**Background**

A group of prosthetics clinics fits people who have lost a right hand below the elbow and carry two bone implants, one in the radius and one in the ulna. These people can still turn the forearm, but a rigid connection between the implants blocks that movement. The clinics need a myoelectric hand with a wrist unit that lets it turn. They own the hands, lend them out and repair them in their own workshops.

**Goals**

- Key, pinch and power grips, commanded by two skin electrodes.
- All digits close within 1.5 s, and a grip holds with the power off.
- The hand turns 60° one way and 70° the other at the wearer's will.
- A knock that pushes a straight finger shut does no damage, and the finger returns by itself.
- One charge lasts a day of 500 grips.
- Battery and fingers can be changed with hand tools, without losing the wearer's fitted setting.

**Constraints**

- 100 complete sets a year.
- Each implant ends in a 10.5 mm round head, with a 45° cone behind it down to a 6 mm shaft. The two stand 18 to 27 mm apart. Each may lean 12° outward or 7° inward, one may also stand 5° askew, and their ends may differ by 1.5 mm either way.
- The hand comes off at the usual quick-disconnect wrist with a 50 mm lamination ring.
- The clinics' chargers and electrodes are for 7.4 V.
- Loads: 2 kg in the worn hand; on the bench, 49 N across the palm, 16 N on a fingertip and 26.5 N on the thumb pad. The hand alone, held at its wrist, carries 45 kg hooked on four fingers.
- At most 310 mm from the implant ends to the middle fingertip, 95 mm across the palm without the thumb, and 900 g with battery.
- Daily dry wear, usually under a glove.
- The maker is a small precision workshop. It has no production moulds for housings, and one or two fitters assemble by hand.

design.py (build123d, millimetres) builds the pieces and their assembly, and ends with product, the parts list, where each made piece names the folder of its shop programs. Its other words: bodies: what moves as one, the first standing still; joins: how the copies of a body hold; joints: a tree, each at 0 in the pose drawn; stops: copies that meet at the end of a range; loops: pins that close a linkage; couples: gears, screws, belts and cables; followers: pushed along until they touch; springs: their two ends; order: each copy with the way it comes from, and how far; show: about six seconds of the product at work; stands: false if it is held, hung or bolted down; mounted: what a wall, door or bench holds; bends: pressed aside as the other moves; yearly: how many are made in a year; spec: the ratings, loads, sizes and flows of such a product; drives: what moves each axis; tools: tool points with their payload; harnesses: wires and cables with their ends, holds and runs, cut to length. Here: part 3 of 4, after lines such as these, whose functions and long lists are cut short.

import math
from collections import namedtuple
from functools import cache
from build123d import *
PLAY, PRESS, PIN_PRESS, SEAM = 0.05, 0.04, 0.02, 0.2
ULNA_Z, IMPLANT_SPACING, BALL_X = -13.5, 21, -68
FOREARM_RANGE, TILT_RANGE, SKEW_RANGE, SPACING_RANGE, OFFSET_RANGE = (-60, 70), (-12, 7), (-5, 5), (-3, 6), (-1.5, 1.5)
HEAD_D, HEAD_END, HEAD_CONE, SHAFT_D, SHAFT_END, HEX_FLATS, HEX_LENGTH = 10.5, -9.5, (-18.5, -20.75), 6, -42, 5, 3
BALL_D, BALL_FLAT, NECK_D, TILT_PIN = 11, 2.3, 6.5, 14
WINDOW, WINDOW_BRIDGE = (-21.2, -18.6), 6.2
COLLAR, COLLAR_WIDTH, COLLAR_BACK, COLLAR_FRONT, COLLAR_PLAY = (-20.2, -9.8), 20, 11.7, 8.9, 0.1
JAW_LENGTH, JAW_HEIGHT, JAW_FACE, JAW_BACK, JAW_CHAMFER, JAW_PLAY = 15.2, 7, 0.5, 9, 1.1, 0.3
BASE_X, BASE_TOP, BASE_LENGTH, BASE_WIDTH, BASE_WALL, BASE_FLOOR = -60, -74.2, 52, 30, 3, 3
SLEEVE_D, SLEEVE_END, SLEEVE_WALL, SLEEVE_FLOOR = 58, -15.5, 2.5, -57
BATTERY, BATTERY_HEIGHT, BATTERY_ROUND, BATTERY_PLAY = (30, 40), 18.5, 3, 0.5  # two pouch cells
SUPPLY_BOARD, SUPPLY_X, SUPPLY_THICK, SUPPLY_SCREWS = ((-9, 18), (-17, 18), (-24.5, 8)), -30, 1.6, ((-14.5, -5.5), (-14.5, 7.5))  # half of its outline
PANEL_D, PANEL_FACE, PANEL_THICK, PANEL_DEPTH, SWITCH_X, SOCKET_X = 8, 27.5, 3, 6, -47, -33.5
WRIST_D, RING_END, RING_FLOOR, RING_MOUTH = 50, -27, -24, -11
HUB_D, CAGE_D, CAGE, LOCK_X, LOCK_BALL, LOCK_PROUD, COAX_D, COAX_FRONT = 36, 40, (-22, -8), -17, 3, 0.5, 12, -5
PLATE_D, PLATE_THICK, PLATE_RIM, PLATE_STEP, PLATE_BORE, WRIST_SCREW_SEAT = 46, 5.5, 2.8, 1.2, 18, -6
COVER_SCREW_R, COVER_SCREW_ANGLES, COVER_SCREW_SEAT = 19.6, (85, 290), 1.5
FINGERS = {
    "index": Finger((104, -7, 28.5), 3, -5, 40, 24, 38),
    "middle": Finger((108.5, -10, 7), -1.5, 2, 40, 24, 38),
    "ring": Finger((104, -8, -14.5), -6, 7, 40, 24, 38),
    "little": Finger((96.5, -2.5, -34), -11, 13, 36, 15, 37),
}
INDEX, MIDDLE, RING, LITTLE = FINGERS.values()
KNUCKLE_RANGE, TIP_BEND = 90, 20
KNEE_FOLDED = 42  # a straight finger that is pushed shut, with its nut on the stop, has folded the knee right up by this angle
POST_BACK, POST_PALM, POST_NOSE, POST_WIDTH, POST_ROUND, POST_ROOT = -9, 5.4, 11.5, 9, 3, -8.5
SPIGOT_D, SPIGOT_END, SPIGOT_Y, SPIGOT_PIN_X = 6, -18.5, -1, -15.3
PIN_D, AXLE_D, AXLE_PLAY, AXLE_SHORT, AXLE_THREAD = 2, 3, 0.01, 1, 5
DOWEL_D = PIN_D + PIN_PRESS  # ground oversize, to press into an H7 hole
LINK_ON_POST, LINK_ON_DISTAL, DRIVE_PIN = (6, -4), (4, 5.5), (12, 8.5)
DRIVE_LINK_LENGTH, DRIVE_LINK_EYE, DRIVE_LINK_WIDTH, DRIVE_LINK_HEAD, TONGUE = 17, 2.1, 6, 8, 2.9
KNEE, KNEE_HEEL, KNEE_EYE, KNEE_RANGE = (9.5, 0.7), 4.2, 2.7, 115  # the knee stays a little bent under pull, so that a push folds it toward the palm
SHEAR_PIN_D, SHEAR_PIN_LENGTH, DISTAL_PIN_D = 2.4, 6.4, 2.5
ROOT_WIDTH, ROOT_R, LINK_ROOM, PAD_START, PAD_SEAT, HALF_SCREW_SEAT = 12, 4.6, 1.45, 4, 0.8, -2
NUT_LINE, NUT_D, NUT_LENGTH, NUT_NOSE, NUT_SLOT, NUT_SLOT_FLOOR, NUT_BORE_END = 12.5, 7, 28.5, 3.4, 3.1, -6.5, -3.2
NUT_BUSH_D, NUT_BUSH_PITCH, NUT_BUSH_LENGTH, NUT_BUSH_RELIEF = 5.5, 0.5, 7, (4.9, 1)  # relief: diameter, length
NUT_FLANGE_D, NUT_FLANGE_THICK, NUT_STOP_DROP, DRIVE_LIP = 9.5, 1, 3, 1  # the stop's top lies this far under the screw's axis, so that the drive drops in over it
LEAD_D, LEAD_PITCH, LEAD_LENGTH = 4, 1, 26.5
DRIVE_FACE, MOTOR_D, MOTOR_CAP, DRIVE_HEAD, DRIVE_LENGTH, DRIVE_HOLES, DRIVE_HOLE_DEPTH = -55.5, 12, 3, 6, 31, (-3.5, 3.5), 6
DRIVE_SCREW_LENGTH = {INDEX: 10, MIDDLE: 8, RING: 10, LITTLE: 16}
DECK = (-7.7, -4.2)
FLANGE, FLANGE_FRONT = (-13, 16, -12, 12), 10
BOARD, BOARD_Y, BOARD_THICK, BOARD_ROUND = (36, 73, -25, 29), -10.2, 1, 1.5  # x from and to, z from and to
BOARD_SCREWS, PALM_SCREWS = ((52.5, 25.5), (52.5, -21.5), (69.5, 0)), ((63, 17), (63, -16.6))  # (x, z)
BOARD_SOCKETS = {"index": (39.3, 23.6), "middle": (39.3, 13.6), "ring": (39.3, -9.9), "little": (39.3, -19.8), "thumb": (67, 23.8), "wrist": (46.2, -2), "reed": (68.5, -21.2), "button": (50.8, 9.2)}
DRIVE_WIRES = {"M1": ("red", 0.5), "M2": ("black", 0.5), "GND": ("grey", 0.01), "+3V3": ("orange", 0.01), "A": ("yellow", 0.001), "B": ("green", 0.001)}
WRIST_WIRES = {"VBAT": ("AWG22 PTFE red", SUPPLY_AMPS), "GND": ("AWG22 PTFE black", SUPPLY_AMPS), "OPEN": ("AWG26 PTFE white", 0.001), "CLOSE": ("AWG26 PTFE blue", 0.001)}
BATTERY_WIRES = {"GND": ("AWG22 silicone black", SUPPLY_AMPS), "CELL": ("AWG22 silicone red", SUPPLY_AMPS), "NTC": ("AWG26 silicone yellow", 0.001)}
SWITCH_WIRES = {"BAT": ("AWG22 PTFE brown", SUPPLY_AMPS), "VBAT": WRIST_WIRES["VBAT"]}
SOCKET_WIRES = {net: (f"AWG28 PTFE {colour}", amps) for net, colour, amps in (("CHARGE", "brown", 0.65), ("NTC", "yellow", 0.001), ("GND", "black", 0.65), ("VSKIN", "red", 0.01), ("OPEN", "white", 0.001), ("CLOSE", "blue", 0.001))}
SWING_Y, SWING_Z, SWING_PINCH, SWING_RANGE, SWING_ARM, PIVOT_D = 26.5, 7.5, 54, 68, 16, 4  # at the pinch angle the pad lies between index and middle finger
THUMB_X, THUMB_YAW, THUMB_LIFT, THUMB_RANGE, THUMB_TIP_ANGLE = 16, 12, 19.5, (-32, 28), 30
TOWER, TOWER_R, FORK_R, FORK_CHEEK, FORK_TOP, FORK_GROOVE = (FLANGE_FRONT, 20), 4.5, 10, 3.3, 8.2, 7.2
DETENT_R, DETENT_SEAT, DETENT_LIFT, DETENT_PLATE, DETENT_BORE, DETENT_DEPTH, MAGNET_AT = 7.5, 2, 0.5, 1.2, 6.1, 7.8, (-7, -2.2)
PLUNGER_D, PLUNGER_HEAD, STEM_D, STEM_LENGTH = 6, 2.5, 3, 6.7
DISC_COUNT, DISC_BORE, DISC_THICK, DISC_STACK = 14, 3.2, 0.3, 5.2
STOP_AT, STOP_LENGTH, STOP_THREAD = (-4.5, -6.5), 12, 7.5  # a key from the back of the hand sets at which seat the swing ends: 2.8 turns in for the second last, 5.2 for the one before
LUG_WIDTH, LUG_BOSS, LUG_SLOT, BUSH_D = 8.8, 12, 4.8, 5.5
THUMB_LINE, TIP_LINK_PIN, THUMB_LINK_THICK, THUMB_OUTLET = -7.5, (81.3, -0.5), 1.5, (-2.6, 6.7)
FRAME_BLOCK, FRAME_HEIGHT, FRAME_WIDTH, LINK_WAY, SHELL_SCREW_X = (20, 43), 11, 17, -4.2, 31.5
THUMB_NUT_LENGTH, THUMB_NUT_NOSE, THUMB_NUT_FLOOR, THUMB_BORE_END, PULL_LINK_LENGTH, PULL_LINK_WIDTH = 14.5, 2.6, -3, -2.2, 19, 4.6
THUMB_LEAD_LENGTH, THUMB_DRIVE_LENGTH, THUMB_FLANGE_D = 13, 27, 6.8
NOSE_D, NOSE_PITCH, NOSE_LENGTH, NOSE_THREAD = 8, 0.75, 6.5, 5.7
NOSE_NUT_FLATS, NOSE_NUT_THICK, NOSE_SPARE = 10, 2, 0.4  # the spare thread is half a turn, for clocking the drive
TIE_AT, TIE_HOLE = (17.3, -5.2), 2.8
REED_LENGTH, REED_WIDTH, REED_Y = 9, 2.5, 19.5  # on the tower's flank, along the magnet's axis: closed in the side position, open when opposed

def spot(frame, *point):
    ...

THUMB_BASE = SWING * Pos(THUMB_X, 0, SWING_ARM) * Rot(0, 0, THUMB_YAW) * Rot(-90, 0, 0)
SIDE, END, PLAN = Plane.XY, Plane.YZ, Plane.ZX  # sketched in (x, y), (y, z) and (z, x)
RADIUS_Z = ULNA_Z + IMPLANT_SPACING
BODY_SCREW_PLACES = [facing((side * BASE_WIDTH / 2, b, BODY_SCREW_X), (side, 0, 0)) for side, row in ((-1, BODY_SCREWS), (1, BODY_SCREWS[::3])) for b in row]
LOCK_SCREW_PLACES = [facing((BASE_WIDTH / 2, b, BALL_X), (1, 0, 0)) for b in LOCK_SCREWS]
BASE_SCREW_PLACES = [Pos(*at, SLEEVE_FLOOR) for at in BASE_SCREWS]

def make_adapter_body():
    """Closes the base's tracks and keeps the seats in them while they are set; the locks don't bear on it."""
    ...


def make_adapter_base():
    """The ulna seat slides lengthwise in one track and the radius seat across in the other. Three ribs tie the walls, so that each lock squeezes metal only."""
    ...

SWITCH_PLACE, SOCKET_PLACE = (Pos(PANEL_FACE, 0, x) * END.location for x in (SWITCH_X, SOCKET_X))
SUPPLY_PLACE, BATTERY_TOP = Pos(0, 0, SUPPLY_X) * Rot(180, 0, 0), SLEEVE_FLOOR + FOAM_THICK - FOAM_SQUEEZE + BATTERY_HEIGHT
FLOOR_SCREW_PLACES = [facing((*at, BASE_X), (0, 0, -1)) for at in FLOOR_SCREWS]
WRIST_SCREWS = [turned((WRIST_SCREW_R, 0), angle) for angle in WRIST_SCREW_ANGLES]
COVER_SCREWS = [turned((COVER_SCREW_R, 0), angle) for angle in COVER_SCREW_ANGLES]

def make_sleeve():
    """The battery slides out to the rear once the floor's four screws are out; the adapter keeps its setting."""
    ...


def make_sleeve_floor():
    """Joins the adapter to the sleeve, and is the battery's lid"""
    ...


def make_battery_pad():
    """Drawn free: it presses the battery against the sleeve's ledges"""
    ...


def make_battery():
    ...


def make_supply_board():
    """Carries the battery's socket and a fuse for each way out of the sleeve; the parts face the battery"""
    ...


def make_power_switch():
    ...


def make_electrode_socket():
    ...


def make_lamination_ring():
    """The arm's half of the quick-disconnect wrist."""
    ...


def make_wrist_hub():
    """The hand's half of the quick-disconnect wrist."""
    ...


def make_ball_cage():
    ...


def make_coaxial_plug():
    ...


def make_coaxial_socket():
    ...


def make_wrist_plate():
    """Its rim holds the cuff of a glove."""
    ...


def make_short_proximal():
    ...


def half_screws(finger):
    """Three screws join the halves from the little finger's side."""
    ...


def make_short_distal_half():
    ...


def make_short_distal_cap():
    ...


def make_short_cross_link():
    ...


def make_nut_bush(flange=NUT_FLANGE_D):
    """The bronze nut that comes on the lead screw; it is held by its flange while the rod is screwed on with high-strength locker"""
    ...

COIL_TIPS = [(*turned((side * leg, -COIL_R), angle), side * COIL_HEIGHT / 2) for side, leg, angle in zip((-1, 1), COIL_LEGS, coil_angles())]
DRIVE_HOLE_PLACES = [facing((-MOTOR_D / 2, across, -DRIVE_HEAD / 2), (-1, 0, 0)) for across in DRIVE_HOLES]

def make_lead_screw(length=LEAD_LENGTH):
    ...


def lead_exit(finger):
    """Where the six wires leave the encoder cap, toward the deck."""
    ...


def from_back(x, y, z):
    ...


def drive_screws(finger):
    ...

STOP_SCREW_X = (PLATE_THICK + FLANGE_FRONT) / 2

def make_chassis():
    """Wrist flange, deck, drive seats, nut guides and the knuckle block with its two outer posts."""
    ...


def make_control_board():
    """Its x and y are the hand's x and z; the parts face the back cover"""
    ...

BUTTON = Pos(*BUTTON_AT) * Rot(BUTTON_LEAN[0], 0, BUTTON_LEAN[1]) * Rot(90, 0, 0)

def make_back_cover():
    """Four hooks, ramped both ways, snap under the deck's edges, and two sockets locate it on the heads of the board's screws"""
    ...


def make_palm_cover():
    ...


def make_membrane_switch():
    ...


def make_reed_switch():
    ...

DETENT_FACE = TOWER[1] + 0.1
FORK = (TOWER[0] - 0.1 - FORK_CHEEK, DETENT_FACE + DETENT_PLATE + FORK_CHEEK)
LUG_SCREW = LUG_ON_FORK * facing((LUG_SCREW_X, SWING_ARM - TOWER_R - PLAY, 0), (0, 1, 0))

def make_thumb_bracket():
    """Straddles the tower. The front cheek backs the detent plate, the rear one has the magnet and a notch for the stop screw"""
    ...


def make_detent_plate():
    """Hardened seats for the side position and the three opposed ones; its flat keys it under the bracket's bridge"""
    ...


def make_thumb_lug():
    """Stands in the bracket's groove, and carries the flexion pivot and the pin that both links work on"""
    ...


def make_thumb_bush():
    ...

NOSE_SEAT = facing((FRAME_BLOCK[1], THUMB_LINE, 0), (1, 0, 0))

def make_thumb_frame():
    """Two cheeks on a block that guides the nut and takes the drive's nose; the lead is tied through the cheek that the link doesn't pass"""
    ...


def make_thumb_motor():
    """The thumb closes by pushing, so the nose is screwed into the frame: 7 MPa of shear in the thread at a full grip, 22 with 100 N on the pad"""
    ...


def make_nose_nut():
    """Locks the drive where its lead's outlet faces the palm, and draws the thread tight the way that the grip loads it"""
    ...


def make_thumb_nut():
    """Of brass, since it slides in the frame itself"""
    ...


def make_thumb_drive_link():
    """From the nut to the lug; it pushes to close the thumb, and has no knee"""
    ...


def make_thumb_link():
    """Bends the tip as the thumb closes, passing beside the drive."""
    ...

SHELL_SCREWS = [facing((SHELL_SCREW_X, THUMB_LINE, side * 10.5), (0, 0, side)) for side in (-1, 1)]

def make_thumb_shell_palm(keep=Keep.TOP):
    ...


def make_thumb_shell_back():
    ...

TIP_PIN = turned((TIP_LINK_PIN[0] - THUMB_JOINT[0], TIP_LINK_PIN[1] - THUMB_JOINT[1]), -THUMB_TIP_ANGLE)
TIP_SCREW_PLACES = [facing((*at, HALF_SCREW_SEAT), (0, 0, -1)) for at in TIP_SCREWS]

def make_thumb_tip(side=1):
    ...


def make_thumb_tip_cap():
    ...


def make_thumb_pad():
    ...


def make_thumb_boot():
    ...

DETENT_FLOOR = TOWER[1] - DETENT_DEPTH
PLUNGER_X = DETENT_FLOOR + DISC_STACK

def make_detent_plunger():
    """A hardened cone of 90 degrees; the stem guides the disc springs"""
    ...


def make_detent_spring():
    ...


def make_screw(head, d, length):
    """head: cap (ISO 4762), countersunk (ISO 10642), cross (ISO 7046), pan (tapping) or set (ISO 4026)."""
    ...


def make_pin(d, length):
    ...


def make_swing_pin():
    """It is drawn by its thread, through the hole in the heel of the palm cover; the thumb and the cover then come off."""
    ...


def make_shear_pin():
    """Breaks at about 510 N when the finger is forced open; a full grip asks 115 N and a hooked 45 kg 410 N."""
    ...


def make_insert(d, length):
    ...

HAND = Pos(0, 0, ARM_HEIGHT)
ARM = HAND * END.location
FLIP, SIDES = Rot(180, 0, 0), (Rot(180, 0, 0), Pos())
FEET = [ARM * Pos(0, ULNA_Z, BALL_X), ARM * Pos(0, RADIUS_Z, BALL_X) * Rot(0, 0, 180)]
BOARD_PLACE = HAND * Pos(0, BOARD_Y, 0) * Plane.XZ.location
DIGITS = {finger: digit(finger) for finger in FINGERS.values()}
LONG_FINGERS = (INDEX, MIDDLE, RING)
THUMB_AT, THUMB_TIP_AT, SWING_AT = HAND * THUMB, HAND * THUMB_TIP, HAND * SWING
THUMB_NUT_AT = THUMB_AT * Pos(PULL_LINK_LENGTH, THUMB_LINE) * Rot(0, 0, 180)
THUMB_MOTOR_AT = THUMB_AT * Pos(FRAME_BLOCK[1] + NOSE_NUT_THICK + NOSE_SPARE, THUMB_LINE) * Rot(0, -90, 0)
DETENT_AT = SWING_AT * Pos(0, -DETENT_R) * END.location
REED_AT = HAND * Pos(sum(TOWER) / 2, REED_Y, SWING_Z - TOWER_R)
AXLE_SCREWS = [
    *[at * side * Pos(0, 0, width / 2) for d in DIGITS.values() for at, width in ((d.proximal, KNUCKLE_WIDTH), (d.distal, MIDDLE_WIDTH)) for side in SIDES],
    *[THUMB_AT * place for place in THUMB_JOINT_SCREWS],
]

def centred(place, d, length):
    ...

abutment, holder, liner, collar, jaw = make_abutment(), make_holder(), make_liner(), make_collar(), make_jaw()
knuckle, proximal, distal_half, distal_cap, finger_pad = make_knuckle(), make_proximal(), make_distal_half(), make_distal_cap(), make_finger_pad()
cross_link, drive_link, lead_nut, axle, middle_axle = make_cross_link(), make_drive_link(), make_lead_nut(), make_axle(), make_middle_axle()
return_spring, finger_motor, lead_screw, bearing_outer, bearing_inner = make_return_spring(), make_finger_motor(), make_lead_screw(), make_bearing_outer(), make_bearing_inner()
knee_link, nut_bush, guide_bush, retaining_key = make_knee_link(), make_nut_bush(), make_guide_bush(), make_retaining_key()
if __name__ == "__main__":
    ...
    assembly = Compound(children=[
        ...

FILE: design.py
        *[HAND * Pos(BALL_X, 0, z) * PLAN.location * side * jaw for z in (ULNA_Z, RADIUS_Z) for side in SIDES],  # Seat half
        ARM * make_adapter_body(),  # Adapter body-1
        ARM * make_adapter_base(),  # Adapter base-1
        *[ARM * place * Pos(0, 0, -BASE_WALL) * make_insert(2, 2.5) for place in BODY_SCREW_PLACES],  # Body insert
        *[ARM * place * make_screw("cross", 2, 5) for place in BODY_SCREW_PLACES],  # Body screw
        *[ARM * place * Pos(0, 0, JAW_BACK + 6 - BASE_WIDTH / 2) * make_screw("set", 3, 6) for place in LOCK_SCREW_PLACES],  # Lock screw
        *[ARM * place * make_screw("countersunk", 3, 8) for place in BASE_SCREW_PLACES],  # Base screw
        ARM * make_sleeve_floor(),  # Sleeve floor-1
        *[ARM * place * make_screw("countersunk", 3, 8) for place in FLOOR_SCREW_PLACES],  # Floor screw
        *[ARM * place * Pos(0, 0, BASE_X - SLEEVE_FLOOR) * make_insert(3, 4) for place in FLOOR_SCREW_PLACES],  # Sleeve insert
        ARM * make_sleeve(),  # Sleeve-1
        ARM * make_battery(),  # Battery-1
        ARM * make_battery_pad(),  # Battery pad-1
        ARM * SUPPLY_PLACE * make_supply_board(),  # Supply board-1
        *[ARM * SUPPLY_PLACE * Pos(*at, SUPPLY_THICK) * make_screw("pan", 1.7, 4.5) for at in SUPPLY_SCREWS],  # Supply screw
        ARM * SWITCH_PLACE * make_power_switch(),  # Power switch-1
        ARM * SOCKET_PLACE * make_electrode_socket(),  # Electrode socket-1
        ARM * make_lamination_ring(),  # Lamination ring-1
        ARM * make_coaxial_plug(),  # Coaxial plug-1
        ARM * make_wrist_hub(),  # Wrist hub-1
        ARM * make_ball_cage(),  # Ball cage-1
        ARM * make_coaxial_socket(),  # Coaxial socket-1
        ARM * make_wrist_plate(),  # Wrist plate-1
        *[ARM * Pos(*at, WRIST_SCREW_SEAT) * FLIP * make_screw("cap", 3, 16) for at in WRIST_SCREWS],  # Wrist screw
        HAND * make_chassis(),  # Chassis-1
        *[DIGITS[f].post * knuckle for f in (MIDDLE, RING)],  # Knuckle
        *[centred(DIGITS[f].post * from_back(SPIGOT_PIN_X, SPIGOT_Y, 0), DOWEL_D, 12) for f in (MIDDLE, RING)],  # Knuckle dowel
        *[d.post * side * Pos(0, 0, POST_WIDTH / 2) * bearing_outer for d in DIGITS.values() for side in SIDES],  # Bearing outer ring
        *[d.post * side * Pos(0, 0, POST_WIDTH / 2) * bearing_inner for d in DIGITS.values() for side in SIDES],  # Bearing inner ring
        *[d.motor * finger_motor for d in DIGITS.values()],  # Motor
        *[d.motor * lead_screw for d in DIGITS.values()],  # Lead screw
        *[HAND * bore.place * make_screw("countersunk", 2, DRIVE_SCREW_LENGTH[f]) for f in (INDEX, RING) for bore in drive_screws(f)],  # Motor screw
        *[HAND * bore.place * make_screw("countersunk", 2, DRIVE_SCREW_LENGTH[MIDDLE]) for bore in drive_screws(MIDDLE)],  # Short motor screw
        *[HAND * bore.place * make_screw("countersunk", 2, DRIVE_SCREW_LENGTH[LITTLE]) for bore in drive_screws(LITTLE)],  # Long motor screw
        *[d.nut * lead_nut for d in DIGITS.values()],  # Lead nut
        *[d.nut * Pos(-NUT_LENGTH, 0) * END.location * nut_bush for d in DIGITS.values()],  # Nut bush
        *[d.post * Pos(0, NUT_LINE) * END.location * guide_bush for d in DIGITS.values()],  # Guide bush
        *[d.drive_link * drive_link for d in DIGITS.values()],  # Drive link
        *[d.drive_link * knee_link for d in DIGITS.values()],  # Knee link
        *[centred(d.drive_link * Pos(*KNEE), DOWEL_D, DRIVE_LINK_WIDTH) for d in DIGITS.values()],  # Knee pin
        *[d.nut * Pos(0, 0, -SHEAR_PIN_LENGTH / 2) * make_shear_pin() for d in DIGITS.values()],  # Shear pin
        *[centred(d.proximal * Pos(*DRIVE_PIN), DOWEL_D, 16) for d in DIGITS.values()],  # Drive pin
        *[DIGITS[f].proximal * proximal for f in LONG_FINGERS],  # Proximal segment
        DIGITS[LITTLE].proximal * make_short_proximal(),  # Short proximal segment-1
        *[DIGITS[f].cross_link * cross_link for f in LONG_FINGERS],  # Cross link
        DIGITS[LITTLE].cross_link * make_short_cross_link(),  # Short cross link-1
        *[centred(d.post * Pos(*LINK_ON_POST), DOWEL_D, 8) for d in DIGITS.values()],  # Link pin
        *[centred(d.distal * Pos(*LINK_ON_DISTAL), DISTAL_PIN_D, ROOT_WIDTH) for d in DIGITS.values()],  # Distal link pin
        *[DIGITS[f].distal * distal_half for f in LONG_FINGERS],  # Distal half
        *[DIGITS[f].distal * distal_cap for f in LONG_FINGERS],  # Distal cap
        DIGITS[LITTLE].distal * make_short_distal_half(),  # Short distal half-1
        DIGITS[LITTLE].distal * make_short_distal_cap(),  # Short distal cap-1
        *[d.distal * place * make_screw("pan", 1.7, 6) for f, d in DIGITS.items() for place in half_screws(f)],  # Distal screw
        *[d.distal * Pos(f.middle - INDEX.middle, 0) * finger_pad for f, d in DIGITS.items()],  # Finger pad
        *[d.proximal * Pos(f.proximal, 0) * return_spring for f, d in DIGITS.items()],  # Return spring
        *[place * axle for place in (*(d.proximal for d in DIGITS.values()), THUMB_TIP_AT)],  # Axle
        *[d.distal * middle_axle for d in DIGITS.values()],  # Middle axle
        *[place * make_screw("countersunk", 2, 5) for place in AXLE_SCREWS],  # Axle screw
        SWING_AT * make_thumb_bracket(),  # Thumb bracket-1
        SWING_AT * Pos(FORK[0], 0) * END.location * make_swing_pin(),  # Swing pin-1
        centred(THUMB_AT, PIVOT_D, 16),  # Thumb pin-1
        SWING_AT * Pos(DETENT_FACE, 0) * END.location * make_detent_plate(),  # Detent plate-1
        DETENT_AT * Pos(0, 0, PLUNGER_X) * make_detent_plunger(),  # Detent plunger-1
        DETENT_AT * Pos(0, 0, DETENT_FLOOR) * make_detent_spring(),  # Detent spring-1
        SWING_AT * from_back(STOP_SCREW_X, STOP_AT[0] - STOP_LENGTH, STOP_AT[1]) * make_screw("set", 2.5, STOP_LENGTH),  # Stop screw-1
        SWING_AT * Pos(FORK[0], *MAGNET_AT) * END.location * make_pin(3, 2),  # Magnet-1
        REED_AT * make_reed_switch(),  # Reed switch-1
        HAND * THUMB_BASE * make_thumb_lug(),  # Thumb lug-1
        SWING_AT * LUG_SCREW * make_screw("countersunk", 3, 8),  # Lug screw-1
        THUMB_AT * make_thumb_bush(),  # Thumb bush-1
        THUMB_AT * make_thumb_frame(),  # Thumb frame-1
        THUMB_MOTOR_AT * make_thumb_motor(),  # Thumb motor-1
        THUMB_MOTOR_AT * Pos(0, 0, NOSE_LENGTH) * make_lead_screw(THUMB_LEAD_LENGTH),  # Thumb lead screw-1
        THUMB_MOTOR_AT * Pos(0, 0, NOSE_SPARE) * make_nose_nut(),  # Nose nut-1
        THUMB_NUT_AT * Pos(-THUMB_NUT_LENGTH, 0) * END.location * make_nut_bush(THUMB_FLANGE_D),  # Thumb nut bush-1
        THUMB_NUT_AT * make_thumb_nut(),  # Thumb nut-1
        THUMB_NUT_AT * make_thumb_drive_link(),  # Thumb drive link-1
        centred(THUMB_NUT_AT, DOWEL_D, 6),  # Thumb nut pin-1
        centred(THUMB_AT * Pos(0, THUMB_LINE), DOWEL_D, LUG_BOSS),  # Lug pin-1
        THUMB_AT * Pos(0, 0, (LUG_WIDTH + THUMB_LINK_THICK + SEAM) / 2) * make_thumb_link(),  # Thumb link-1
        THUMB_TIP_AT * Pos(*TIP_PIN, LUG_BOSS / 2) * FLIP * make_pin(PIN_D, LUG_BOSS),  # Tip pin-1
        THUMB_AT * make_thumb_shell_palm(),  # Thumb shell palm side-1
        THUMB_AT * make_thumb_shell_back(),  # Thumb shell back side-1
        *[THUMB_AT * place * make_screw("countersunk", 2, 5) for place in SHELL_SCREWS],  # Shell screw
        THUMB_TIP_AT * make_thumb_tip(),  # Thumb tip-1
        THUMB_TIP_AT * make_thumb_tip_cap(),  # Thumb tip cap-1
        *[THUMB_TIP_AT * place * make_screw("pan", 1.7, 6) for place in TIP_SCREW_PLACES],  # Tip screw
        THUMB_TIP_AT * make_thumb_pad(),  # Thumb pad-1
        THUMB_AT * make_thumb_boot(),  # Thumb boot-1
        BOARD_PLACE * make_control_board(),  # Control board-1
        *[BOARD_PLACE * Pos(*at, BOARD_THICK) * make_screw("cap", 2, 6) for at in BOARD_SCREWS],  # Board screw
        HAND * make_palm_cover(),  # Palm cover-1
        *[HAND * from_back(x, DECK[0], z) * make_screw("pan", 2.2, 9.5) for x, z in PALM_SCREWS],  # Palm screw

        HAND * make_back_cover(),  # Back cover-1
        *[ARM * Pos(*at, COVER_SCREW_SEAT) * FLIP * make_screw("pan", 1.7, 8) for at in COVER_SCREWS],  # Cover screw
        HAND * BUTTON * make_membrane_switch(),  # Membrane switch-1
    ])

# ---------------------------------------------------------------- product

ALUMINIUM, STRONG_ALUMINIUM, STAINLESS, ACETAL, NYLON, RUBBER = "aluminium 6061-T6", "aluminium 7075-T6", "stainless steel 316", "acetal (POM)", "PA12", "rubber EPDM"
BRONZE, HARD_STAINLESS, SPRING_STAINLESS = "phosphor bronze", "stainless steel 420", "stainless spring steel 301"
BRIGHT, GLOSS, MATT = "aluminium", "#17171a paint", "#252527 rubber"
MADE = {
    "Holder": ("holder", STRONG_ALUMINIUM, BRIGHT),
    "Liner": ("liner", ACETAL, "#2b7f80 plastic"),
    "Collar": ("collar", ACETAL, "black plastic"),
    "Seat half": ("jaw", ALUMINIUM, BRIGHT),
    "Adapter body": ("adapter_body", NYLON, "#2b7f80 plastic"),
    "Adapter base": ("adapter_base", STRONG_ALUMINIUM, BRIGHT),
    "Sleeve": ("sleeve", NYLON, "#f3efe6 plastic"),
    "Sleeve floor": ("sleeve_floor", ALUMINIUM, BRIGHT),
    "Battery pad": ("battery_pad", "foam", "black rubber"),
    "Supply board": ("supply_board", "FR4", "green plastic"),
    "Wrist plate": ("wrist_plate", ALUMINIUM, "dark grey anodised aluminium"),
    "Chassis": ("chassis", STRONG_ALUMINIUM, BRIGHT),
    "Knuckle": ("knuckle", STRONG_ALUMINIUM, BRIGHT),
    "Lead nut": ("lead_nut", STRONG_ALUMINIUM, BRIGHT),
    "Drive link": ("drive_link", "brass C360", "brass"),
    "Knee link": ("knee_link", "brass C360", "brass"),
    "Shear pin": ("shear_pin", ACETAL, "#cdbf9f plastic"),
    "Proximal segment": ("proximal", STAINLESS, GLOSS),
    "Short proximal segment": ("short_proximal", STAINLESS, GLOSS),
    "Cross link": ("cross_link", SPRING_STAINLESS, "stainless steel"),
    "Short cross link": ("short_cross_link", SPRING_STAINLESS, "stainless steel"),
    "Distal half": ("distal_half", NYLON, GLOSS),
    "Distal cap": ("distal_cap", NYLON, GLOSS),
    "Short distal half": ("short_distal_half", NYLON, GLOSS),
    "Short distal cap": ("short_distal_cap", NYLON, GLOSS),
    "Finger pad": ("finger_pad", "silicone", MATT),
    "Return spring": ("return_spring", SPRING_STAINLESS, "stainless steel"),
    "Axle": ("axle", "stainless steel 303", "stainless steel"),
    "Middle axle": ("middle_axle", "stainless steel 303", "stainless steel"),
    "Thumb bracket": ("thumb_bracket", STRONG_ALUMINIUM, "black anodised aluminium"),
    "Thumb lug": ("thumb_lug", STRONG_ALUMINIUM, "black anodised aluminium"),
    "Thumb bush": ("thumb_bush", BRONZE, "bronze"),
    "Thumb frame": ("thumb_frame", STRONG_ALUMINIUM, BRIGHT),
    "Thumb nut": ("thumb_nut", "brass C360", "brass"),
    "Thumb drive link": ("thumb_drive_link", "brass C360", "brass"),
    "Thumb link": ("thumb_link", SPRING_STAINLESS, "stainless steel"),
    "Thumb shell palm side": ("thumb_shell_palm", NYLON, GLOSS),
    "Thumb shell back side": ("thumb_shell_back", NYLON, GLOSS),
    "Thumb tip": ("thumb_tip", NYLON, GLOSS),
    "Thumb tip cap": ("thumb_tip_cap", NYLON, GLOSS),
    "Thumb pad": ("thumb_pad", "silicone", MATT),
    "Thumb boot": ("thumb_boot", RUBBER, MATT),
    "Detent plate": ("detent_plate", HARD_STAINLESS, "stainless steel"),
    "Detent plunger": ("detent_plunger", HARD_STAINLESS, "stainless steel"),
    "Control board": ("control_board", "FR4", "green plastic"),
    "Palm cover": ("palm_cover", NYLON, "#252527 plastic"),
    "Back cover": ("back_cover", NYLON, GLOSS),
    "Retaining key": ("retaining_key", ACETAL, "black plastic"),
}
# Machine screws go in with medium thread locker; lead screws, pins and the detent are greased.
STANDARD = {
    "ISO10642 M2x5": ("Axle screw", "Shell screw", "Collar screw"),
    "ISO10642 M2x8": ("Short motor screw",),
    "ISO10642 M2x10": ("Motor screw",),
    "ISO10642 M2x16": ("Long motor screw",),
    "ISO10642 M3x8": ("Base screw", "Floor screw", "Lug screw"),
    "ISO4762 M2x6": ("Board screw",),
    "ISO4762 M3x16": ("Wrist screw",),
    "ISO4026 M2.5x12": ("Stop screw",),
    "ISO4026 M3x6": ("Lock screw",),
    "TAPPING 1.7x4.5": ("Supply screw",),
    "TAPPING 1.7x6": ("Distal screw", "Tip screw"),
    "TAPPING 1.7x8": ("Cover screw",),
    "TAPPING 2.2x9.5": ("Palm screw",),
    "INSERT M2x2.5": ("Body insert",),
    "INSERT M3x4": ("Sleeve insert",),
    "ISO2338 4x16": ("Thumb pin",),
    "MAGNET 3x2": ("Magnet",),
}
DOWELS = {"Thumb nut pin": 6, "Knee pin": DRIVE_LINK_WIDTH, "Link pin": 8, "Knuckle dowel": 12, "Lug pin": LUG_BOSS, "Tilt pin": TILT_PIN, "Drive pin": 16}


def thread(place, d, pitch, length, male=False):
    return {"male": male, "d": d, "pitch": pitch, "from": spot(place, 0, 0, 0), "to": spot(place, 0, 0, length)}


# A motor gives 17,000 rpm at 7.4 V, and 4.2 mN m at its 1 A limit. A planetary stage passes 90%, and the trapezoidal screw in greased bronze 44%.
# Through 12.25:1 a finger's nut runs its 21 mm at 22 mm/s and stalls at 115 N, which is 95 degrees a second or 1.5 N m at the knuckle on average;
# through 42.9:1 the thumb makes 50 degrees a second or 360 N, 2.5 N m. The screws lock themselves: their lead angle is 5.2 degrees, their friction angle 6.5.
# A fingertip presses with 10 N when straight, 18 N in a pinch and 23 N in a fist; the thumb with 26 N.
# At power-up each nut creeps open until it stalls on its stop, which nothing in the hand can keep it from; turns are counted from there.
FINGER_DRIVE = "linear drive: 12 mm coreless DC motor 6 V 2 W with encoder, 12.25:1 planetary gearbox, thrust bearing and lead screw Tr 4 x 1"
THUMB_DRIVE = "linear drive: 12 mm coreless DC motor 6 V 2 W with encoder, 42.9:1 planetary gearbox, thrust bearing and lead screw Tr 4 x 1"
WRIST_UNIT, BEARING = "quick-disconnect prosthetic wrist with ball lock", "sealed flanged ball bearing F693 3x8x4, full complement, with wide inner ring"
BOUGHT = {
    **{name: {"bought": f"hardened and ground dowel pin {DOWEL_D:g} x {length}, 50 HRC", "material": HARD_STAINLESS, "finish": "stainless steel"} for name, length in DOWELS.items()},
    **{name: {"bought": f"hardened half-length grooved pin ISO 8745, {d} x {length}", "material": HARD_STAINLESS, "finish": "stainless steel"} for name, d, length in (("Distal link pin", DISTAL_PIN_D, ROOT_WIDTH), ("Tip pin", PIN_D, LUG_BOSS))},
    "Swing pin": {"bought": "hardened pull dowel DIN 7979, 4 m6 x 18 with M2.5 thread", "material": HARD_STAINLESS, "finish": "stainless steel"},
    "Body screw": {"bought": "countersunk cross-head screw ISO 7046 M2 x 5", "material": STAINLESS, "finish": "stainless steel", "threads": [thread(Pos(0, 0, -1.2), 2, 0.4, -3.8, male=True)]},
    "Detent spring": {"bought": f"{DISC_COUNT} disc springs {PLUNGER_D} x {DISC_BORE} x {DISC_THICK} in series, free length 6.3", "material": "spring steel", "finish": "blackened steel"},
    "Guide bush": {"bought": "polymer sleeve bearing 7 x 8 x 10", "material": ACETAL, "finish": "dark grey plastic"},
    "Abutment": {"bought": "implant abutment for an 8 mm bone fixture", "material": "titanium grade 2", "finish": "stainless steel", "grams": 5.5},
    "Battery": {"bought": "lithium polymer battery 7.4 V 1.3 Ah with protection circuit, thermistor and 3-wire lead", "finish": "#2a4f9b plastic", "grams": 48},
    "Power switch": {"bought": "subminiature slide switch 6 A 28 V, power and stop switch", "finish": "black plastic", "grams": 2},
    "Electrode socket": {"bought": "6-pole panel socket for either two skin electrodes or the charger", "finish": "black plastic", "grams": 2},
    "Lamination ring": {"bought": "lamination ring 50 mm with coupling insert", "finish": "#e6e3da paint", "material": ALUMINIUM, "grams": 32},
    "Wrist hub": {"bought": WRIST_UNIT, "finish": "blackened steel", "grams": 45},
    "Ball cage": {"bought": WRIST_UNIT, "finish": "brass", "grams": 15},
    "Coaxial plug": {"bought": "4-pole coaxial wrist plug 5 A", "finish": "brass", "grams": 4},
    "Coaxial socket": {"bought": "4-pole coaxial wrist socket 5 A with leads", "finish": "black plastic", "grams": 4},
    "Bearing outer ring": {"bought": BEARING, "finish": "stainless steel", "grams": 0.4},
    "Bearing inner ring": {"bought": BEARING, "finish": "stainless steel", "grams": 0.15},
    "Motor": {"bought": FINGER_DRIVE, "finish": "stainless steel", "grams": 20, "threads": [thread(place, 2, 0.4, -DRIVE_HOLE_DEPTH) for place in DRIVE_HOLE_PLACES]},
    "Lead screw": {"bought": FINGER_DRIVE, "finish": "steel", "grams": 2.5, "threads": [thread(Pos(), LEAD_D, LEAD_PITCH, LEAD_LENGTH, male=True)]},
    **{
        name: {
            "bought": f"bronze lead screw nut Tr 4 x 1 with M5.5 x 0.5 mounting thread and {flange} mm flange", "material": BRONZE, "finish": "bronze",
            "threads": [thread(Pos(0, 0, NUT_BUSH_LENGTH), *size) for size in ((LEAD_D, LEAD_PITCH, -NUT_FLANGE_THICK - NUT_BUSH_LENGTH), (NUT_BUSH_D, NUT_BUSH_PITCH, NUT_BUSH_RELIEF[1] - NUT_BUSH_LENGTH, True))],
        }
        for name, flange in (("Nut bush", NUT_FLANGE_D), ("Thumb nut bush", THUMB_FLANGE_D))
    },
    "Thumb motor": {"bought": THUMB_DRIVE, "finish": "blackened steel", "grams": 19, "threads": [thread(Pos(), NOSE_D, NOSE_PITCH, NOSE_LENGTH, male=True)]},
    "Nose nut": {"bought": "thin hexagon lock nut M8 x 0.75, 10 across flats", "material": STAINLESS, "finish": "stainless steel", "threads": [thread(Pos(), NOSE_D, NOSE_PITCH, NOSE_NUT_THICK)]},
    "Thumb lead screw": {"bought": THUMB_DRIVE, "finish": "steel", "grams": 1.5, "threads": [thread(Pos(), LEAD_D, LEAD_PITCH, THUMB_LEAD_LENGTH, male=True)]},
    "Reed switch": {"bought": "moulded reed switch 9 x 2.5, 10 to 15 AT, with leads", "finish": "black plastic", "grams": 0.3},
    "Membrane switch": {"bought": "self-adhesive membrane switch 19 mm with leads", "finish": GLOSS, "grams": 0.5},
}
pieces = {
    **{name: {"folder": folder, "material": material, "finish": finish} for name, (folder, material, finish) in MADE.items()},
    **{name: {"bought": size, **({"finish": "stainless steel"} if size.startswith("ISO10642") else {})} for size, names in STANDARD.items() for name in names},
    **BOUGHT,
}
for name, length in (("Lead nut", NUT_LENGTH), ("Thumb nut", THUMB_NUT_LENGTH)):
    pieces[name]["threads"] = [thread(Pos(-length, 0) * END.location, NUT_BUSH_D, NUT_BUSH_PITCH, NUT_BUSH_LENGTH + 1)]
pieces["Collar screw"]["finish"] = "blackened steel"
pieces["Thumb frame"]["threads"] = [thread(NOSE_SEAT, NOSE_D, NOSE_PITCH, -NOSE_THREAD)]


def way(place, *direction):
    return spot(place, *direction) - place.position


def copies(name, *numbers):
    return [f"{name}-{n}" for n in numbers]


def put(names, direction, travel, **words):
    return {"put": [names] if isinstance(names, str) else names, "from": Vector(direction).normalized(), "travel": travel, **words}


def group(name, first, *then):
    return {"group": name, "steps": [{"put": [first] if isinstance(first, str) else first}, *then]}


def joint(name, kind, on, moves, place, axis=(0, 0, 1), **words):
    return {"name": name, "type": kind, "on": on, "moves": moves, "at": place.position, "axis": way(place, *axis), **words}


def loop(a, b, place):
    return {"between": [a, b], "at": place.position, "axis": way(place, 0, 0, 1)}


X, Y, Z = Vector(1, 0, 0), Vector(0, 1, 0), Vector(0, 0, 1)
U, V, W = (way(THUMB_AT, *axis) for axis in (X, Y, Z))

# The adapter: the wearer's bones turn both spin axes and end their travel; the rest is set once and locked.
# At 0.75 N m a lock screw presses with 1,250 N, and its seat holds 500 N; 2 kg in the hand ask 165 N.
bodies = {
    "ulna": ["Abutment-1"],
    "ulna holder": ["Holder-1", "Liner-1", "Collar-1", "Collar screw-1", *copies("Retaining key", 1, 2)],
    "ulna seat": copies("Seat half", 1, 2),
    "radius seat": copies("Seat half", 3, 4),
    "radius holder": ["Holder-2", "Tilt pin-1", "Liner-2", "Collar-2", "Collar screw-2", *copies("Retaining key", 3, 4)],
    "radius": ["Abutment-2"],
    "thumb bracket": ["Thumb bracket-1", "Detent plate-1", "Magnet-1", "Thumb lug-1", "Lug screw-1", "Thumb bush-1"],
    "thumb": ["Thumb frame-1", "Thumb pin-1", "Thumb motor-1", "Thumb shell palm side-1", "Thumb shell back side-1", "Thumb boot-1", "Axle-5", *copies("Axle screw", 17, 18), *copies("Shell screw", 1, 2), "Nose nut-1"],
    "thumb tip": ["Thumb tip-1", "Thumb tip cap-1", "Thumb pad-1", "Tip pin-1", *copies("Tip screw", 1, 2)],
    "thumb link": ["Thumb link-1"],
    "thumb nut": ["Thumb nut-1", "Thumb nut bush-1", "Thumb nut pin-1"],
    "thumb drive link": ["Thumb drive link-1", "Lug pin-1"],
    "thumb screw": ["Thumb lead screw-1"],
    "detent plunger": ["Detent plunger-1"],
}
PALM_COPIES = {
    1: ("Adapter body", "Adapter base", "Sleeve", "Sleeve floor", "Battery", "Battery pad", "Supply board", "Power switch", "Electrode socket", "Lamination ring", "Coaxial plug", "Wrist hub", "Ball cage", "Coaxial socket",
        "Wrist plate", "Chassis", "Swing pin", "Detent spring", "Stop screw", "Reed switch", "Control board", "Palm cover", "Back cover", "Membrane switch"),
    2: ("Knuckle", "Knuckle dowel", "Short motor screw", "Long motor screw", "Palm screw", "Cover screw", "Supply screw"),
    3: ("Board screw", "Lock screw"),
    4: ("Base screw", "Floor screw", "Guide bush", "Sleeve insert", "Wrist screw", "Motor", "Motor screw", "Link pin"),
    6: ("Body insert", "Body screw"),
    8: ("Bearing outer ring",),
}
bodies["palm"] = [copy for count, names in PALM_COPIES.items() for name in names for copy in copies(name, *range(1, count + 1))]
joints = [
    joint("ulna spin", "hinge", "ulna", "ulna holder", FEET[0] * Pos(0, 0, HEAD_END), range=FOREARM_RANGE, holds_by="load"),
    joint("ulna tilt", "ball", "ulna holder", "ulna seat", FEET[0], (-1, 0, 0), range={"turn": TILT_RANGE, "tilt": SKEW_RANGE, "lean": SKEW_RANGE}, holds_by=["Seat half-2", "Holder-1"]),
    joint("length offset", "slide", "ulna seat", "palm", FEET[0], range=OFFSET_RANGE, holds_by=["Lock screw-1", "Seat half-2"]),
    joint("spacing", "slide", "palm", "radius seat", FEET[1], (0, -1, 0), range=SPACING_RANGE, holds_by=["Lock screw-2", "Seat half-4"]),
    joint("radius tilt", "hinge", "radius seat", "radius holder", FEET[1], (1, 0, 0), range=TILT_RANGE, holds_by=["Seat half-4", "Holder-2"]),
    joint("radius spin", "hinge", "radius holder", "radius", FEET[1] * Pos(0, 0, HEAD_END), (0, 0, -1), range=FOREARM_RANGE, holds_by="load"),
    joint("thumb swing", "hinge", "palm", "thumb bracket", SWING_AT * Pos(sum(TOWER) / 2, 0), (-1, 0, 0), range=(0, SWING_RANGE), holds_by=["Detent plunger-1", "Detent plate-1"]),
    joint("thumb detent", "slide", "palm", "detent plunger", DETENT_AT * Pos(0, 0, PLUNGER_X), range=(-0.6, 0)),
    joint("thumb flexion", "hinge", "thumb bracket", "thumb", THUMB_AT, range=THUMB_RANGE, after={"thumb swing": SWING_PINCH}),  # it also flexes in the side position, as far as the index finger
    joint("thumb tip", "hinge", "thumb", "thumb tip", THUMB_TIP_AT),
    joint("thumb link", "hinge", "thumb tip", "thumb link", THUMB_AT * Pos(*TIP_LINK_PIN)),
    joint("thumb nut", "slide", "thumb", "thumb nut", THUMB_NUT_AT, (1, 0, 0)),
    joint("thumb drive link", "hinge", "thumb bracket", "thumb drive link", THUMB_AT * Pos(0, THUMB_LINE)),
    joint("thumb screw", "hinge", "thumb", "thumb screw", THUMB_MOTOR_AT),
]
stops = [
    {"joint": "thumb swing", "at": 0, "between": ["Thumb bracket-1", "Chassis-1"]},
    {"joint": "thumb swing", "at": SWING_RANGE, "between": ["Thumb bracket-1", "Stop screw-1"]},
    {"joint": "length offset", "at": OFFSET_RANGE[0], "between": ["Seat half-1", "Adapter base-1"]},
    {"joint": "length offset", "at": OFFSET_RANGE[1], "between": ["Seat half-1", "Adapter body-1"]},
    *[{"joint": "spacing", "at": end, "between": ["Seat half-3", "Adapter base-1"]} for end in SPACING_RANGE],
]
loops = [loop("thumb link", "thumb drive link", THUMB_AT * Pos(0, THUMB_LINE)), loop("thumb drive link", "thumb nut", THUMB_NUT_AT)]
couples = [{"follows": "thumb screw", "drive": "thumb nut", "ratio": -360 / LEAD_PITCH, "between": ["Thumb lead screw-1", "Thumb nut bush-1"]}]
drives = [{"joint": "thumb flexion", "by": ["Thumb motor-1", "Thumb lead screw-1"], "rated": 1.2, "peak": 2.5, "speed": 50}]
springs = [{"copy": "Detent spring-1", "from": ["palm", spot(DETENT_AT, 0, 0, DETENT_FLOOR)], "to": ["detent plunger", spot(DETENT_AT, 0, 0, PLUNGER_X)]}]
joins = [
    *[[f"Liner-{n}", f"Holder-{n}", "press"] for n in (1, 2)],
    ["Tilt pin-1", "Holder-2", "press"],
    *[[insert, "Adapter body-1", "press"] for insert in copies("Body insert", *range(1, 7))],  # knurled, and set with heat
    *[[insert, "Sleeve-1", "press"] for insert in copies("Sleeve insert", 1, 2, 3, 4)],  # knurled, and set with heat
    *[[name, "Sleeve-1", "glue"] for name in ("Power switch-1", "Electrode socket-1", "Lamination ring-1")],
    ["Battery pad-1", "Sleeve floor-1", "glue"],
    ["Coaxial plug-1", "Lamination ring-1", "press"],  # plug and socket are held by the coupling's own lock rings
    ["Coaxial socket-1", "Wrist hub-1", "press"],
    ["Ball cage-1", "Lamination ring-1", "snap"],  # a ball lock, in which the hand can also be indexed round and released
    *[[f"Knuckle dowel-{n}", name, "press"] for n in (1, 2) for name in ("Chassis-1", f"Knuckle-{n}")],
    ["Swing pin-1", "Chassis-1", "press"],
    ["Thumb pin-1", "Thumb frame-1", "press"],
    ["Thumb bush-1", "Thumb lug-1", "press"],
    ["Thumb nut pin-1", "Thumb nut-1", "press"],
    ["Lug pin-1", "Thumb drive link-1", "press"],
    ["Tip pin-1", "Thumb tip-1", "press"],
    *[["Thumb pad-1", half, "snap"] for half in ("Thumb tip-1", "Thumb tip cap-1")],  # all pads are also bedded in primed silicone adhesive
    *[["Thumb boot-1", f"Thumb shell {side} side-1", "glue"] for side in ("palm", "back")],
    *[[name, "Thumb bracket-1", "glue"] for name in ("Magnet-1", "Detent plate-1")],
    ["Reed switch-1", "Chassis-1", "glue"],
    ["Membrane switch-1", "Back cover-1", "glue"],
    ["Back cover-1", "Chassis-1", "snap"],
]

# The fingers: each is a crossed four-bar, pulled by its nut
MOTOR_SCREWS = (copies("Motor screw", 1, 2), copies("Short motor screw", 1, 2), copies("Motor screw", 3, 4), copies("Long motor screw", 1, 2))
LOCKED_BALL = {f"ulna tilt.{axis}": 0 for axis in ("tilt", "lean", "turn")}
POSTS = ("Chassis-1", "Knuckle-1", "Knuckle-2", "Chassis-1")
drive_steps, finger_steps = [], {}
for n, (name, finger) in enumerate(FINGERS.items(), 1):
    at, stand = DIGITS[finger], POSTS[n - 1]
    along, palmward, across = (way(at.post, *axis) for axis in (X, Y, Z))
    segment, link, half, cap = (f"Short {piece.lower()}-1" if finger is LITTLE else f"{piece}-{n}" for piece in ("Proximal segment", "Cross link", "Distal half", "Distal cap"))
    inner, outer = (copies(f"Bearing {ring} ring", 2 * n - 1, 2 * n) for ring in ("inner", "outer"))
    axle_screws, distal_screws = copies("Axle screw", *range(4 * n - 3, 4 * n + 1)), copies("Distal screw", *range(3 * n - 2, 3 * n + 1))
    bodies |= {
        f"{name} proximal": [segment, f"Axle-{n}", f"Middle axle-{n}", f"Return spring-{n}", *axle_screws, *inner],
        f"{name} distal": [half, cap, f"Finger pad-{n}", f"Distal link pin-{n}", *distal_screws],
        f"{name} cross link": [link],
        f"{name} nut": [f"Lead nut-{n}", f"Nut bush-{n}", f"Shear pin-{n}"],
        f"{name} knee link": [f"Knee link-{n}"],
        f"{name} drive link": [f"Drive link-{n}", f"Knee pin-{n}", f"Drive pin-{n}"],
        f"{name} screw": [f"Lead screw-{n}"],
    }
    joints += [
        joint(f"{name} knuckle", "hinge", "palm", f"{name} proximal", at.post, range=(-finger.angle, KNUCKLE_RANGE - finger.angle), after={f"{name} knee": 0, **LOCKED_BALL}),
        joint(f"{name} middle joint", "hinge", f"{name} proximal", f"{name} distal", at.distal),
        joint(f"{name} cross link", "hinge", "palm", f"{name} cross link", at.cross_link),
        joint(f"{name} nut", "slide", "palm", f"{name} nut", at.nut, (1, 0, 0)),
        joint(f"{name} drive link", "hinge", f"{name} nut", f"{name} knee link", at.drive_link),
        joint(f"{name} knee", "hinge", f"{name} knee link", f"{name} drive link", at.drive_link * Pos(*KNEE), (0, 0, -1), range=(0, KNEE_RANGE), holds_by="load", after={f"{name} knuckle": KNEE_FOLDED - finger.angle}),
        joint(f"{name} screw", "hinge", "palm", f"{name} screw", at.motor),
    ]
    stops += [
        {"joint": f"{name} knee", "at": 0, "between": [f"Knee link-{n}", f"Drive link-{n}"]},
        {"joint": f"{name} knuckle", "at": -finger.angle, "between": [f"Nut bush-{n}", "Chassis-1"]},
    ]
    # The drive pin lies at the end of its slots, and leaves it only when the finger is pushed shut from outside
    loops += [loop(f"{name} cross link", f"{name} distal", at.distal * Pos(*LINK_ON_DISTAL)), loop(f"{name} proximal", f"{name} drive link", at.proximal * Pos(*DRIVE_PIN))]
    couples.append({"follows": f"{name} screw", "drive": f"{name} nut", "ratio": -360 / LEAD_PITCH, "between": [f"Lead screw-{n}", f"Nut bush-{n}"]})
    drives.append({"joint": f"{name} knuckle", "by": [f"Motor-{n}", f"Lead screw-{n}"], "rated": 0.7, "peak": 1.5, "speed": 95})
    spring_legs = [spot(at.proximal * Pos(finger.proximal, 0), *tip) for tip in COIL_TIPS]
    springs.append({"copy": f"Return spring-{n}", "from": [f"{name} proximal", spring_legs[0]], "to": [f"{name} distal", spring_legs[1]]})
    joins += [
        *[[ring, stand, "press"] for ring in outer],
        *[[ring, f"Axle-{n}", "press"] for ring in inner],  # a push fit, so that a finger can be changed; the balls locate the ring
        [f"Link pin-{n}", stand, "press"],
        [f"Distal link pin-{n}", half, "press"],
        [f"Shear pin-{n}", f"Lead nut-{n}", "press"],
        [f"Guide bush-{n}", "Chassis-1", "press"],
        *[[f"{pin}-{n}", f"Drive link-{n}", "press"] for pin in ("Drive pin", "Knee pin")],
        *[[f"Finger pad-{n}", shell, "snap"] for shell in (half, cap)],
    ]
    drive_steps += [
        put(f"Guide bush-{n}", along, 45),
        group(f"{name} drive", [f"Motor-{n}", f"Lead screw-{n}"], put(f"Nut bush-{n}", along, 16)),
        put(f"@{name} drive", Y, 35),
        put(MOTOR_SCREWS[n - 1], -Y, 20),
        put(f"Lead nut-{n}", along, 60),
    ]
    pad_way = way(at.distal * Rot(0, 0, TIP_BEND), 0, 1, 0)
    built = [
        put(f"Distal link pin-{n}", -across, 10),
        put([link, f"Return spring-{n}"], -across, 10),
        put(cap, -across, 12),
        put(distal_screws, -across, 12),
        put(f"Finger pad-{n}", pad_way, 10),
        put(segment, way(at.proximal, -1, -1, 0), 40),
        put(f"Middle axle-{n}", -across, 20),
        put(axle_screws[2], -across, 6),
        put(axle_screws[3], across, 6),
        group(f"{name} link", f"Drive link-{n}", put(f"Knee link-{n}", -along, 10), put(f"Knee pin-{n}", -across, 8)),
        put(f"@{name} link", -along, 25),
        put(f"Drive pin-{n}", -across, 20),
    ]
    outward = across if finger is INDEX else -across
    mounted = [
        put([outer[0], inner[0]], -across, 4),
        put([outer[1], inner[1]], across, 4),
        put(f"@{name} finger", along, 45),
        put([f"Axle-{n}", f"Link pin-{n}"], outward, 20),
        put(axle_screws[0], -across, 6),
        put(axle_screws[1], across, 6),
    ]
    if stand != "Chassis-1":
        mounted = [group(f"{name} knuckle", stand, *mounted), put(f"@{name} knuckle", along, 70), put(f"Knuckle dowel-{n - 1}", -palmward, 16)]
    finger_steps[name] = [group(f"{name} finger", half, *built), *mounted, put(f"Shear pin-{n}", outward, 7)]

COLLARS_OPEN = dict.fromkeys(copies("Collar", 1, 2), [WINDOW[1] - COLLAR[0] + 0.1, 0, 0])
# Lead nuts, their bushes and the thumb's drive are screwed in along their moves, and the adapter goes onto abutments that stand in the wearer
order = [
    group(
        "thumb", "Thumb frame-1",
        group("thumb drive", ["Thumb motor-1", "Thumb lead screw-1"], put("Nose nut-1", -U, 22)),
        put("@thumb drive", U, 22),
        group("thumb lug", "Thumb lug-1", put("Thumb bush-1", W, 14), put("Thumb drive link-1", -V, 8), put("Lug pin-1", W, 14), put("Thumb nut-1", U, 8), put("Thumb nut pin-1", W, 8), put("Thumb nut bush-1", U, 10), put("Thumb link-1", W, 4)),
        put("@thumb lug", -U, 95),
        put("Thumb pin-1", W, 20),
        group("thumb tip", "Thumb tip-1", put("Thumb tip cap-1", -W, 10), put(copies("Tip screw", 1, 2), -W, 14), put("Tip pin-1", W, 14), put("Thumb pad-1", way(THUMB_TIP_AT, 1, 2, 0), 12)),
        put("@thumb tip", -W, 18),
        put("Axle-5", W, 20),
        put("Thumb shell palm side-1", W, 14),
        put("Thumb shell back side-1", -W, 14),
        put(["Shell screw-1", "Axle screw-17"], -W, 7),
        put(["Shell screw-2", "Axle screw-18"], W, 7),
        {"put": ["Thumb boot-1"], "path": [-15 * U, 7 * V - 17 * U, -20 * U]},
        put("Thumb bracket-1", -Z, 25),
        put("Lug screw-1", -Z, 25),
        put("Detent plate-1", -Z, 25),
        put("Magnet-1", -X, 2.5),
    ),
    group(
        "hand", "Chassis-1",
        *drive_steps,
        *[step for name in ("index", "little", "ring", "middle") for step in finger_steps[name]],
        put(["Stop screw-1", "Reed switch-1"], Y, 20),
        put("Detent spring-1", X, 10),
        put("Detent plunger-1", X, 12),
        put("Palm cover-1", Y, 60),
        put(copies("Palm screw", 1, 2), -Y, 14),
        put("@thumb", Z, 60, aside={"Detent plunger-1": [-DETENT_LIFT - PLAY, 0, 0]}),
        put("Swing pin-1", -X, 26),
        put("Wrist plate-1", -X, 10),
        put(copies("Cover screw", 1, 2), -X, 12),
        put(["Wrist hub-1", "Ball cage-1"], -X, 10),
        put(copies("Wrist screw", 1, 2, 3, 4), -X, 36),
        put("Coaxial socket-1", -X, 22),
        put("Control board-1", -Y, 20),
        put(copies("Board screw", 1, 2, 3), -Y, 12),
        group("back cover", "Back cover-1", put("Membrane switch-1", way(BUTTON, 0, 0, 1), 8)),
        put("@back cover", -Y, 30),
    ),
    group(
        "sleeve", "Sleeve-1",
        put(copies("Sleeve insert", 1, 2, 3, 4), -X, 6),
        put(["Power switch-1", "Electrode socket-1"], Y, 10),
        group("wrist socket", "Lamination ring-1", put("Coaxial plug-1", -X, 22)),
        put("@wrist socket", X, 25),
        {"put": ["Supply board-1"], "path": [2.5 * Y, -3.2 * X, 10 * Y, -35 * X]},
        put(copies("Supply screw", 1, 2), -X, 35),
        put("Battery-1", -X, 26),
    ),
    group("base", "Adapter base-1", put("Sleeve floor-1", X, 10), put(copies("Base screw", 1, 2, 3, 4), X, 12), put("Battery pad-1", X, 10)),
    group("ulna holder", "Holder-1", put("Liner-1", -X, 18), put("Seat half-1", -Y, 10), put("Seat half-2", Y, 10)),
    group("radius holder", "Holder-2", put("Liner-2", -X, 18), put("Tilt pin-1", Y, 16), put("Seat half-3", -Y, 10), put("Seat half-4", Y, 10)),
    {"put": ["Adapter body-1"]},
    put(copies("Body insert", 1, 2, 3, 4), -Y, 5),
    put(copies("Body insert", 5, 6), Y, 5),
    put("@ulna holder", X, 32),
    put("@radius holder", X, 32),
    put("@base", X, 15),
    put(copies("Body screw", 1, 2, 3, 4), -Y, 7),
    put([*copies("Body screw", 5, 6), *copies("Lock screw", 1, 2, 3)], Y, 10),
    put("@sleeve", X, 10),
    put(copies("Floor screw", 1, 2, 3, 4), -X, 25),
    put(copies("Collar", 1, 2), -X, 16),
    put(copies("Abutment", 1, 2), -X, 18),
    put(copies("Retaining key", 1, 4), Y, 8, aside=COLLARS_OPEN),
    put(copies("Retaining key", 2, 3), -Y, 8, aside=COLLARS_OPEN),
    put("Collar screw-1", -Z, 8),
    put("Collar screw-2", Z, 8),
    put("@hand", X, 25),
]


PAYLOAD, TIP_FORCE, KEY_FORCE, BENCH_LOAD = 2, 16, 26.5, 49
PALM_POINT = spot(HAND, 70, 14.5, 0)
PADS = {f"Finger pad-{n}": at.distal * Pos(finger.middle, 0) * Rot(0, 0, TIP_BEND) * Pos(15, 5) for n, (finger, at) in enumerate(DIGITS.items(), 1)}
loads = [
    {"on": "Finger pad-1", "newtons": TIP_FORCE, "way": way(PADS["Finger pad-1"], 0, -1, 0), "at": PADS["Finger pad-1"].position},
    {"on": "Thumb pad-1", "newtons": KEY_FORCE, "way": -V, "at": spot(THUMB_TIP_AT, 17, 11, 0)},
    {"on": "Chassis-1", "newtons": BENCH_LOAD, "way": -Z, "at": spot(HAND, 70, DECK[1], 0)},
]


def grip(index, others, thumb):
    knuckles = {f"{name} knuckle": (index if finger is INDEX else others) - finger.angle for name, finger in FINGERS.items()}
    return {**knuckles, **{f"{name} knee": 0 for name in FINGERS}, "thumb flexion": thumb}


def drive_net(name, wire):
    return wire if wire in ("GND", "+3V3") else f"{name}_{wire}"


def in_hand(*points):
    return [spot(HAND, *point) for point in points]


def wire_end(copy, by, at, out, row, pitch):
    return {"on": copy, "by": by, "at": at, "out": out, "row": row, "pitch": pitch}


def to_board(name, source, run, wires, holds=None, **plug):
    """A lead from a unit to its socket on the control board; wires are (net, size and colour, amps)."""
    socket = {"board": "Control board-1", "ref": f"J{list(BOARD_SOCKETS).index(name) + 1}", **plug}
    return {
        "name": f"{name.capitalize()} lead",
        "after": "Board screw-1",
        "ends": {"unit": source, "board": socket},
        "holds": holds or {},
        "runs": [["unit", *run, "board"]],
        "wires": [[net, f"unit.{pin}", f"board.{pin}", size, amps] for pin, (net, size, amps) in wires.items()],
    }


def in_sleeve(name, ref, source, run, wires, after="Supply screw-1", **plug):
    """A lead from a unit to the supply board."""
    return {
        "name": f"{name} lead",
        "after": after,
        "ends": {"unit": source, "board": {"board": "Supply board-1", "ref": ref, **plug}},
        "runs": [["unit", *run, "board"]],
        "wires": [[net, f"unit.{pin}", f"board.{pin}", *wire] for pin, (net, wire) in enumerate(wires.items(), 1)],
    }


def drive_wires(name):
    return {pin: (drive_net(name, wire), f"AWG30 PTFE {colour}", amps) for pin, (wire, (colour, amps)) in enumerate(DRIVE_WIRES.items(), 1)}


def switch_wires(net, ground_pin):
    return {1: (net, "AWG32 PTFE white", 0.001), ground_pin: ("GND", "AWG32 PTFE black", 0.001)}


# Rails: CELL, 7.4 V from the battery, by an 8 A plug on the supply board; BAT, behind that board's 5 A fuse; VBAT, behind the power switch,
# which is also the stop switch and cuts every drive; VSKIN, VBAT through a 50 mA fuse, for the electrodes. CHARGE comes in through a 1 A fuse and a diode,
# so that its pin is never live, and the charger reads the battery's thermistor; it takes the electrodes' socket, so that both are never plugged in at once.
# VM, behind the control board's 5 A fuse; +3V3, 0.1 A from the board's regulator for controller, radio and the five encoders.
# Each motor has a DRV8411 bridge, limited to 1 A: index and middle on U1 (J1, J2), ring and little on U2 (J3, J4), thumb on U3 (J5).
# Each encoder shares its motor's lead. The electrodes come in by the wrist lead (J6), the reed switch on J7, the button on J8.
FINGER_LEADS = {
    "index": [28, *in_hand((19.5, -9, 23), (25, -14, 23))],
    "middle": [23, *in_hand((23.5, -10, 9.7), (28, -14, 12.5))],
    "ring": [29, *in_hand((19.6, -10, -4.5), (26, -14, -9))],
    "little": [38, *in_hand((14, -8, -15), (22, -13, -19))],
}
THUMB_TIE = (TIE_AT[0], THUMB_LINE + THUMB_OUTLET[1], 1.2 - FRAME_WIDTH / 2)
harnesses = [
    *[
        to_board(name, wire_end(f"Motor-{n}", "lead", spot(HAND, *lead_exit(finger)), -Y, Z, 0.7), FINGER_LEADS[name], drive_wires(name), keyed="by length: each lead reaches only its own socket")
        for n, (name, finger) in enumerate(FINGERS.items(), 1)
    ],
    to_board(
        "thumb",
        wire_end("Thumb motor-1", "lead", spot(THUMB_MOTOR_AT, *THUMB_OUTLET, MOTOR_CAP - THUMB_DRIVE_LENGTH), -U, W, 0.7),
        [55.5, "frame", 70, *in_hand((28, 23, 21), (28.5, 22, 13), (25, 15, 14), (15, 7, 14.5), (12, -4, 16), (15, -9.5, 16)), "deck", 46, *in_hand((31, -13.5, 18.6), (42, -16, 19), (55, -14.5, 20))],
        drive_wires("thumb"),
        {"frame": {"tie": "Thumb frame-1", "at": spot(THUMB_AT, *THUMB_TIE), "along": -U}, "deck": {"tie": "Chassis-1", "at": spot(HAND, 23, DECK[0] - 1.1, 15), "along": X}},
        keyed="by length: the only lead that reaches the front socket",
        fitted_in_place=True,
    ),
    to_board(
        "wrist",
        wire_end("Coaxial socket-1", "lead", spot(HAND, COAX_FRONT, 0, 0), X, Z, 2),
        [40, *in_hand((7, -5.5, 0), (13, -11, 0), (21, -14, 1.5))],
        {pin: (net, *wire) for pin, (net, wire) in enumerate(WRIST_WIRES.items(), 1)},
        fitted_in_place=True,
    ),
    to_board(
        "reed",
        wire_end("Reed switch-1", "lead", spot(REED_AT, -2.5, 0, -REED_WIDTH), -Z, X, 1),
        [30, *in_hand((12, 18, -8), (9.5, 12, -13.8)), "flange", 75, *in_hand((8.5, -10, -13.5), (20, -16, -14), (40, -15.5, -15), (56, -14.5, -16.5))],
        switch_wires("REED", 2),
        {"flange": {"by": "glue", "on": "Chassis-1", "at": spot(HAND, STOP_SCREW_X, 2, FLANGE[2] - 0.6), "along": -Y}},
    ),
    to_board("button", wire_end("Membrane switch-1", "lead", spot(HAND * BUTTON, -4, 0, -2.5), way(BUTTON, 1, 0, 0), Z, 1), [60, *in_hand((69, -17, 0), (68, -16, 13), (57, -17, 17))], switch_wires("BUTTON", 3)),
    in_sleeve("Battery", "J1", wire_end("Battery-1", "lead", spot(HAND, BATTERY_TOP - 3, -BATTERY[0] / 2, 8.5), -Y, Z, 1.7), [35, *in_hand((-46, -19.5, 7.5), (-54, -20, 3.5))], BATTERY_WIRES, "Battery-1"),
    in_sleeve("Switch", "J2", wire_end("Power switch-1", "solder", spot(ARM * SWITCH_PLACE, 0, 0, -PANEL_DEPTH), -Y, Z, 3), [55, *in_hand((-42, 17, -2), (-34, 15, -6), (-34.5, 2, -7))], SWITCH_WIRES, out=Y),
    in_sleeve("Coupling", "J3", wire_end("Coaxial plug-1", "screw", spot(HAND, RING_END - 4, 0, 0), Y, Z, 2.2), [45, *in_hand((-31, 9, -4), (-31, 7, -14))], WRIST_WIRES, out=Y),
    in_sleeve("Electrode", "J4", wire_end("Electrode socket-1", "solder", spot(ARM * SOCKET_PLACE, 0, 0, -PANEL_DEPTH), -Y, Z, 1.2), [42, *in_hand((-33, 13, 5), (-33, 5, 13))], SOCKET_WIRES),
]
